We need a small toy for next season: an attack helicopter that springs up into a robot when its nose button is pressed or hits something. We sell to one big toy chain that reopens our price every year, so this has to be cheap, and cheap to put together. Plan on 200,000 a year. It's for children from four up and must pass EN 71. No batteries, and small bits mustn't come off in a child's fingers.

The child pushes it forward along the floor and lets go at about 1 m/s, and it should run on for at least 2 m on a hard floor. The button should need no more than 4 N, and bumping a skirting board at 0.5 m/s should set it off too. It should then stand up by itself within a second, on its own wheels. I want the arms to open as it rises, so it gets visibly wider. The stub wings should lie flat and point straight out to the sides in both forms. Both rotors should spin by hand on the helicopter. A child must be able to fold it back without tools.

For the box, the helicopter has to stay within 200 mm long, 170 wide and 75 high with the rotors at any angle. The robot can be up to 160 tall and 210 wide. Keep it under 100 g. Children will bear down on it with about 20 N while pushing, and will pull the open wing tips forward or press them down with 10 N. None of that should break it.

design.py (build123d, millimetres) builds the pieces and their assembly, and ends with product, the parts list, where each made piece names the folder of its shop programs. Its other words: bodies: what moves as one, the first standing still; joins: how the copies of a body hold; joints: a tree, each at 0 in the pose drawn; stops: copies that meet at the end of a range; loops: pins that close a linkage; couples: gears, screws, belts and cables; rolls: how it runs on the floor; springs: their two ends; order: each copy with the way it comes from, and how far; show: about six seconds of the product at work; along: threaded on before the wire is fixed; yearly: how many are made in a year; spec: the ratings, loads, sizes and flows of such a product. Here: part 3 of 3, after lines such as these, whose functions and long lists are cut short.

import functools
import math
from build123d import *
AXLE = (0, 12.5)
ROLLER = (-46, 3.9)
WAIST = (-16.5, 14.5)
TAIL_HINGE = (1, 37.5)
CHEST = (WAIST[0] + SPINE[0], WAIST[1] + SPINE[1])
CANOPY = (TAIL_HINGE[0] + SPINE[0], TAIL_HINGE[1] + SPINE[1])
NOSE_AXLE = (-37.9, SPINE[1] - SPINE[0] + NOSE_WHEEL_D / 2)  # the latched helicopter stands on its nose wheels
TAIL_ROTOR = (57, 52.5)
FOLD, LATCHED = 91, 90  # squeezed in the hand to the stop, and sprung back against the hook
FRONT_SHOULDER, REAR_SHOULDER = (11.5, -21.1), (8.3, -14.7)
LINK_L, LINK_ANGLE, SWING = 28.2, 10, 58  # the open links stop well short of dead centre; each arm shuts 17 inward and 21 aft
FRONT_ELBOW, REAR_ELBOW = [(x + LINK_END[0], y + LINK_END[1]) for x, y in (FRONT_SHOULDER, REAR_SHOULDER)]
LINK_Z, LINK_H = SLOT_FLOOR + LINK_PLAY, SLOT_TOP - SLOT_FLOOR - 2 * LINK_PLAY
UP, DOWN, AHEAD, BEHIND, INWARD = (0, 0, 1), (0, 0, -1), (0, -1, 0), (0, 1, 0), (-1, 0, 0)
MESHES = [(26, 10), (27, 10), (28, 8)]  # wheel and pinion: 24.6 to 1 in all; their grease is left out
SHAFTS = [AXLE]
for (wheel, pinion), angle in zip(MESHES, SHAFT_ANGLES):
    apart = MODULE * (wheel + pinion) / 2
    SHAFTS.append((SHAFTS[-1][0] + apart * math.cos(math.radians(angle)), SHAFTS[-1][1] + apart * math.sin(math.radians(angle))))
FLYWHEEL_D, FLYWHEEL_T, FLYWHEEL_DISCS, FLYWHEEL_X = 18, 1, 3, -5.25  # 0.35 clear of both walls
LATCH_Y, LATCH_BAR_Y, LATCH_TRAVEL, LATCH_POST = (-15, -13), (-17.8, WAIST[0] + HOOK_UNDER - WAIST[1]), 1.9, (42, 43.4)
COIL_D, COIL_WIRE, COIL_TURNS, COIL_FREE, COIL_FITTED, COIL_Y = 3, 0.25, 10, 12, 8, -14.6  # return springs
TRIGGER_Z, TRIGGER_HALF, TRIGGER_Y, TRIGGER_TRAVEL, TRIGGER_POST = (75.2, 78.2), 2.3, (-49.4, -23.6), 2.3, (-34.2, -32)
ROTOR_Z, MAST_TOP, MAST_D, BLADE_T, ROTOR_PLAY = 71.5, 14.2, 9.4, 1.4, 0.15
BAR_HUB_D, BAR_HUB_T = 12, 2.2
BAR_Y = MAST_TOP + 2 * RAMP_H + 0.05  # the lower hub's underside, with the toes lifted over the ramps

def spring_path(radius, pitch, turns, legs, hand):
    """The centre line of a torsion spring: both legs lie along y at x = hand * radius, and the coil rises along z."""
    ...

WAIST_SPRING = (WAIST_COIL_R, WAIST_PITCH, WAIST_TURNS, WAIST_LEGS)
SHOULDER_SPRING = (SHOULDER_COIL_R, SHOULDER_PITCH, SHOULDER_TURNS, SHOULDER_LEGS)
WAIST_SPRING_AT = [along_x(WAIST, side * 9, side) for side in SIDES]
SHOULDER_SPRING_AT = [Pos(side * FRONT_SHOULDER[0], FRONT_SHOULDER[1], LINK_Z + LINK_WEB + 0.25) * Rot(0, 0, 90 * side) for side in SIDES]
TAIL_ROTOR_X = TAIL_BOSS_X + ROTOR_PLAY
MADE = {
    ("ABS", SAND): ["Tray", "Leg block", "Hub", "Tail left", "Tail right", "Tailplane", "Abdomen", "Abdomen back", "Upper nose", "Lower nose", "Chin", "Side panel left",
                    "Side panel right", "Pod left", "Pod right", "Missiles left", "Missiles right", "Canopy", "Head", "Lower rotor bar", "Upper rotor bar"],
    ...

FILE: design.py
ARMS = [("left", 1, "Rear link-1", "Screw-10"), ("right", -1, "Rear link-2", "Screw-11")]
BACK_SCREWS = [f"Screw-{k}" for k in (6, 7, 8, 9)]
SHOULDER_PINS = [f"Link pin-{k}" for k in (1, 2, 5, 6)]
ELBOW_PINS = {"left": ["Link pin-3", "Link pin-4"], "right": ["Link pin-7", "Link pin-8"]}
DISCS = [f"Flywheel disc-{k + 1}" for k in range(FLYWHEEL_DISCS)]
X, ASIDE = [1, 0, 0], 78  # the rear links pass under the canopy, and the arms shut, once the body is folded so far


def on_x(at):
    return [0, *at]


def on_z(side, at):
    return [side * at[0], at[1], LINK_Z + LINK_H / 2]


def spring_tip(place, spring, hand, end):
    return list((place * Pos(spring_path(*spring, hand) @ end)).position)


def hinge(name, on, moves, at, axis, **more):
    return {"name": name, "type": "hinge", "on": on, "moves": moves, "at": at, "axis": axis, **more}


def put(copies, way, travel):
    return {"put": [copies] if isinstance(copies, str) else copies, "from": list(way), "travel": travel}


LEFT, RIGHT = (1, 0, 0), (-1, 0, 0)
UNLATCHED = {"latch": LATCH_TRAVEL}
HALF_SHUT = {"waist": ASIDE}

product = {
    "name": "Transforming helicopter robot",
    "yearly": 200000,
    "pieces": {
        **{name: {"folder": name.lower().replace(" ", "_"), "material": material, "finish": finish} for (material, finish), names in MADE.items() for name in names},
        "Screw": {"bought": "TAPPING 2x6"},
        "Nose screw": {"bought": "TAPPING 2x10"},
        "Tail screw": {"bought": "TAPPING 2x10"},
    },
    "bodies": {
        "chassis": ["Tray-1"],
        "rear axle": ["Axle-1", "Axle gear-1", "Hub-1", "Hub-2", "Tyre-1", "Tyre-2"],
        "clutch gear": ["Clutch pinion-1", "Clutch wheel-1"],  # one body here; they slip on each other when the wheels are forced
        "second gear": ["Second gear-1"],
        "flywheel": ["Flywheel shaft-1", "Flywheel pinion-1", *DISCS],
        "toe roller": ["Toe roller-1", "Roller pin-1"],
        "tail rotor": ["Tail rotor-1"],
        "abdomen": ["Abdomen-1", "Abdomen back-1", *BACK_SCREWS, "Chest pin-1", "Return spring-1"],
        "latch": ["Latch-1"],
        "chest": ["Upper nose-1", "Lower nose-1", "Chin-1", "Nose screw-1", "Nose screw-2", "Hinge pin-3", "Hinge pin-4", *SHOULDER_PINS,
                  "Return spring-2", "Shoulder spring left-1", "Shoulder spring right-1"],
        "trigger": ["Trigger-1"],
        "nose wheels": ["Nose axle-1", "Nose wheel-1", "Nose wheel-2"],
        **{f"{hand} front link": [f"Front link {hand}-1"] for hand, *_ in ARMS},
        **{f"{hand} rear link": [link] for hand, _, link, _ in ARMS},
        **{f"{hand} arm": [f"Side panel {hand}-1", f"Pod {hand}-1", f"Missiles {hand}-1", screw_copy, *ELBOW_PINS[hand]] for hand, _, _, screw_copy in ARMS},
        "canopy": ["Canopy-1", "Head-1", "Screw-12", "Rotor cap-1", "Tail pin-1"],
        "main rotor": ["Lower rotor bar-1", "Upper rotor bar-1"],
    },
    "joins": [
        # Every pressed pin and shaft is knurled where it is gripped
        ["Gear pin-1", "Gear case-1", "press"], ["Gear pin-2", "Gear case-1", "press"],
        ["Axle gear-1", "Axle-1", "press"], ["Hub-1", "Axle-1", "press"], ["Hub-2", "Axle-1", "press"],
        ["Tyre-1", "Hub-1", "press"], ["Tyre-2", "Hub-2", "press"],  # stretched over the hub's bead
        ["Flywheel pinion-1", "Flywheel shaft-1", "press"], *([name, "Flywheel shaft-1", "press"] for name in DISCS),
        ["Headed pin-1", "Tail left-1", "press"], ["Hinge pin-1", "Leg block-1", "press"], ["Hinge pin-2", "Leg block-1", "press"],
        ["Chest pin-1", "Abdomen-1", "press"], ["Hinge pin-3", "Upper nose-1", "press"], ["Hinge pin-4", "Upper nose-1", "press"], ["Tail pin-1", "Canopy-1", "press"],
        ["Nose wheel-1", "Nose axle-1", "press"], ["Nose wheel-2", "Nose axle-1", "press"], ["Toe roller-1", "Roller pin-1", "press"],
        *([pin, "Lower nose-1", "press"] for pin in SHOULDER_PINS), *([pin, f"Pod {hand}-1", "press"] for hand, pins in ELBOW_PINS.items() for pin in pins),
        # The gearbox, and small pieces that a child could pull off, are solvent-cemented on their pegs
        ["Gear case-1", "Partition-1", "glue"], ["Gear case-1", "Flywheel case-1", "glue"], ["Rotor cap-1", "Canopy-1", "glue"], ["Upper rotor bar-1", "Lower rotor bar-1", "glue"],
        *([f"Missiles {hand}-1", f"Side panel {hand}-1", "glue"] for hand, *_ in ARMS),
    ],
    "joints": [
        hinge("rear wheels", "chassis", "rear axle", on_x(AXLE), X),
        hinge("clutch gear", "chassis", "clutch gear", on_x(SHAFTS[1]), X),
        hinge("second gear", "chassis", "second gear", on_x(SHAFTS[2]), X),
        hinge("flywheel", "chassis", "flywheel", on_x(SHAFTS[3]), X),
        hinge("toe roller", "chassis", "toe roller", on_x(ROLLER), X),
        hinge("tail rotor", "chassis", "tail rotor", [TAIL_ROTOR_X + 1, *TAIL_ROTOR], X),
        # The latch needn't be moved first: the hook's ramp pushes it back, and it springs in and holds the waist at LATCHED
        hinge("waist", "chassis", "abdomen", on_x(WAIST), X, range=[0, FOLD], after=UNLATCHED),
        hinge("chest", "abdomen", "chest", on_x(CHEST), X),
        hinge("canopy", "chest", "canopy", on_x(CANOPY), X),
        # Latch and trigger are not coupled here: they lie end to end only when folded, and the trigger then pushes the latch
        {"name": "latch", "type": "slide", "on": "abdomen", "moves": "latch", "at": [0, COIL_Y, 50], "axis": [0, 0, -1], "range": [0, LATCH_TRAVEL]},
        {"name": "trigger", "type": "slide", "on": "chest", "moves": "trigger", "at": [0, -36, sum(TRIGGER_Z) / 2], "axis": [0, 1, 0], "range": [0, TRIGGER_TRAVEL]},
        hinge("nose wheels", "chest", "nose wheels", on_x(NOSE_AXLE), X),
        # The shut arms have no holder here: the last degrees of the fold drop their keels behind the tray's walls
        *(joint for hand, side, *_ in ARMS for joint in (
            hinge(f"{hand} shoulder", "chest", f"{hand} front link", on_z(side, FRONT_SHOULDER), [0, 0, side], range=[0, SWING], after=HALF_SHUT),
            hinge(f"{hand} elbow", f"{hand} front link", f"{hand} arm", on_z(side, FRONT_ELBOW), [0, 0, side]),
            hinge(f"{hand} guide", "chest", f"{hand} rear link", on_z(side, REAR_SHOULDER), [0, 0, side]))),
        # Both rotors are spun by hand; the main one turns right round only on the folded toy. Its drop between the ramps is no joint here
        hinge("main rotor", "canopy", "main rotor", [0, BAR_Y + BAR_HUB_T, ROTOR_Z], [0, 1, 0], after={**UNLATCHED, "waist": LATCHED}),
    ],
    "loops": [
        {"between": ["canopy", "chassis"], "at": on_x(TAIL_HINGE), "axis": X},
        *({"between": [f"{hand} rear link", f"{hand} arm"], "at": on_z(side, REAR_ELBOW), "axis": [0, 0, 1]} for hand, side, *_ in ARMS),
    ],
    "stops": [
        {"joint": "waist", "at": 0, "between": ["Abdomen back-1", "Leg block-1"]},
        {"joint": "waist", "at": FOLD, "between": ["Abdomen-1", "Leg block-1"]},
        *({"joint": "latch", "at": at, "between": ["Latch-1", "Abdomen-1"]} for at in (0, LATCH_TRAVEL)),
        *({"joint": "trigger", "at": at, "between": ["Trigger-1", "Lower nose-1"]} for at in (0, TRIGGER_TRAVEL)),
        *({"joint": f"{hand} shoulder", "at": 0, "between": [f"Front link {hand}-1", link]} for hand, _, link, _ in ARMS),
        *({"joint": f"{hand} shoulder", "at": SWING, "between": [f"Pod {hand}-1", "Lower nose-1"]} for hand, *_ in ARMS),
    ],
    "couples": [
        {"follows": follows, "drive": drive, "ratio": -wheel / pinion, "between": between} for (wheel, pinion), follows, drive, between in zip(
            MESHES, ("clutch gear", "second gear", "flywheel"), ("rear wheels", "clutch gear", "second gear"),
            (["Clutch pinion-1", "Axle gear-1"], ["Second gear-1", "Clutch wheel-1"], ["Flywheel pinion-1", "Second gear-1"]))
    ],
    # The robot's wheels; the latched helicopter runs on its nose wheels too
    "rolls": {"along": [0, -1, 0], "wheels": [["rear wheels", "Tyre-1"], ["toe roller", "Toe roller-1"]]},
    "springs": [
        *({"copy": f"Waist spring {hand}-1", "from": ["chassis", spring_tip(place, WAIST_SPRING, side, 0)], "to": ["abdomen", spring_tip(place, WAIST_SPRING, side, 1)]}
          for (hand, side, *_), place in zip(ARMS, WAIST_SPRING_AT)),
        *({"copy": f"Shoulder spring {hand}-1", "from": [f"{hand} front link", spring_tip(place, SHOULDER_SPRING, -side, 0)], "to": ["chest", spring_tip(place, SHOULDER_SPRING, -side, 1)]}
          for (hand, side, *_), place in zip(ARMS, SHOULDER_SPRING_AT)),
        {"copy": "Return spring-1", "from": ["abdomen", [0, COIL_Y, LATCH_POST[1]]], "to": ["latch", [0, COIL_Y, LATCH_POST[1] + COIL_FITTED]]},
        {"copy": "Return spring-2", "from": ["chest", [0, TRIGGER_POST[0], sum(TRIGGER_Z) / 2]], "to": ["trigger", [0, TRIGGER_POST[0] - COIL_FITTED, sum(TRIGGER_Z) / 2]]},
    ],
    # Each spring is wound up or squeezed as it goes in, and the tyres are stretched on
    "order": [
        {"group": "gearbox", "steps": [
            {"put": ["Gear case-1"]}, put(["Gear pin-1", "Gear pin-2"], RIGHT, 15),
            {"group": "axle", "steps": [{"put": ["Axle-1"]}, put("Axle gear-1", LEFT, 30)]}, put("@axle", RIGHT, 35),
            put("Clutch pinion-1", RIGHT, 32), put("Clutch wheel-1", RIGHT, 32), put("Second gear-1", RIGHT, 32),
            put("Partition-1", RIGHT, 26),
            {"group": "flywheel", "steps": [{"put": ["Flywheel shaft-1"]}, put("Flywheel pinion-1", RIGHT, 15), *(put(name, RIGHT, 8) for name in reversed(DISCS))]},
            put("@flywheel", RIGHT, 32), put("Flywheel case-1", RIGHT, 24)]},
        *({"group": f"{hand} arm", "steps": [
            {"put": [f"Pod {hand}-1"]}, put(ELBOW_PINS[hand], UP, 12), put(f"Front link {hand}-1", UP, 12), put(link, UP, 12),
            put(f"Side panel {hand}-1", UP, 15), put(screw_copy, DOWN, 15), put(f"Missiles {hand}-1", DOWN, 10)]} for hand, _, link, screw_copy in ARMS),
        # The links' own stops hold the sprung arms in place while the upper nose goes on
        {"group": "chest", "steps": [
            {"put": ["Lower nose-1"]}, put(SHOULDER_PINS, UP, 12), put("Trigger-1", UP, 15), put("Return spring-2", UP, 15), put("@left arm", UP, 20), put("@right arm", UP, 20),
            put(["Shoulder spring left-1", "Shoulder spring right-1"], UP, 10), put("Upper nose-1", UP, 20)]},

        # The chest pin is pressed into the bare abdomen; chin and chest then close round its ends
        {"group": "trunk", "steps": [
            {"put": ["Abdomen-1"]}, put("Chest pin-1", RIGHT, 25), put("Latch-1", BEHIND, 10), put("Return spring-1", BEHIND, 10), put("Abdomen back-1", BEHIND, 10), put(BACK_SCREWS, BEHIND, 10),
            {"put": ["Chin-1"], "path": [[0, 0, -1.1], [0, -25, 0]]}, put("@chest", UP, 20), put(["Nose screw-1", "Nose screw-2"], DOWN, 18),
            put("Nose axle-1", LEFT, 15), put("Nose wheel-1", LEFT, 10), put("Nose wheel-2", RIGHT, 10)]},
        {"group": "legs", "steps": [
            {"put": ["Leg block-1"]}, put("Waist spring left-1", LEFT, 10), put("Waist spring right-1", RIGHT, 10), put("@trunk", UP, 25),
            put("Hinge pin-1", LEFT, 10), put("Hinge pin-2", RIGHT, 10)]},
        {"group": "roller", "steps": [{"put": ["Toe roller-1"]}, put("Roller pin-1", LEFT, 10)]},
        {"put": ["Tray-1"]}, put("@roller", UP, 30), put("@gearbox", UP, 30), put("@legs", UP, 35), put([f"Screw-{k}" for k in (1, 2, 3, 4)], DOWN, 10),
        put("Tail left-1", LEFT, 30), put("Tailplane-1", RIGHT, 35), put("Tail right-1", RIGHT, 30), put(["Tail screw-1", "Screw-5"], RIGHT, 25),
        put("Tail rotor-1", LEFT, 10), put("Headed pin-1", LEFT, 10),
        *(step for k, way in ((1, LEFT), (2, RIGHT)) for step in (
            {"group": f"wheel {k}", "steps": [{"put": [f"Hub-{k}"]}, put(f"Tyre-{k}", way, 12)]}, put(f"@wheel {k}", way, 12))),
        {"group": "rotor", "steps": [{"put": ["Lower rotor bar-1"]}, put("Upper rotor bar-1", BEHIND, 10)]},
        {"group": "canopy", "steps": [
            {"put": ["Canopy-1"]}, put("Head-1", AHEAD, 12), put("Screw-12", AHEAD, 12), put("@rotor", BEHIND, 10), put("Rotor cap-1", BEHIND, 10)]},
        {"put": ["@canopy"], "path": [[0, 16, 0], [0, 0, 90]]}, put("Hinge pin-3", LEFT, 10), put("Hinge pin-4", RIGHT, 10), put("Tail pin-1", RIGHT, 30),
    ],
    "show": [
        {"move": {"waist": ASIDE}, "seconds": 1.2},
        {"move": {"left shoulder": SWING, "right shoulder": SWING}, "seconds": 0.6},
        {"move": {"waist": ASIDE + 4, "latch": 1.2}, "seconds": 0.15},
        {"move": {"waist": FOLD}, "seconds": 0.2},
        {"move": {"latch": 0}, "seconds": 0.1},
        {"move": {"waist": LATCHED}, "seconds": 0.1},
        {"move": {"roll": 110, "nose wheels": 1260, "main rotor": 720, "tail rotor": 1080}, "seconds": 1.8, "steady": True},
        {"move": {"trigger": TRIGGER_TRAVEL, "latch": LATCH_TRAVEL}, "seconds": 0.2},
        {"move": {"waist": ASIDE}, "seconds": 0.15},
        {"move": {"left shoulder": 0, "right shoulder": 0, "trigger": 0, "latch": 0}, "seconds": 0.3},
        {"move": {"waist": 0}, "seconds": 0.5},
        {"move": {"roll": 150}, "seconds": 1},
    ],
    "spec": {
        "grams": 78,
        "size": [185, None, 127],
    },
}
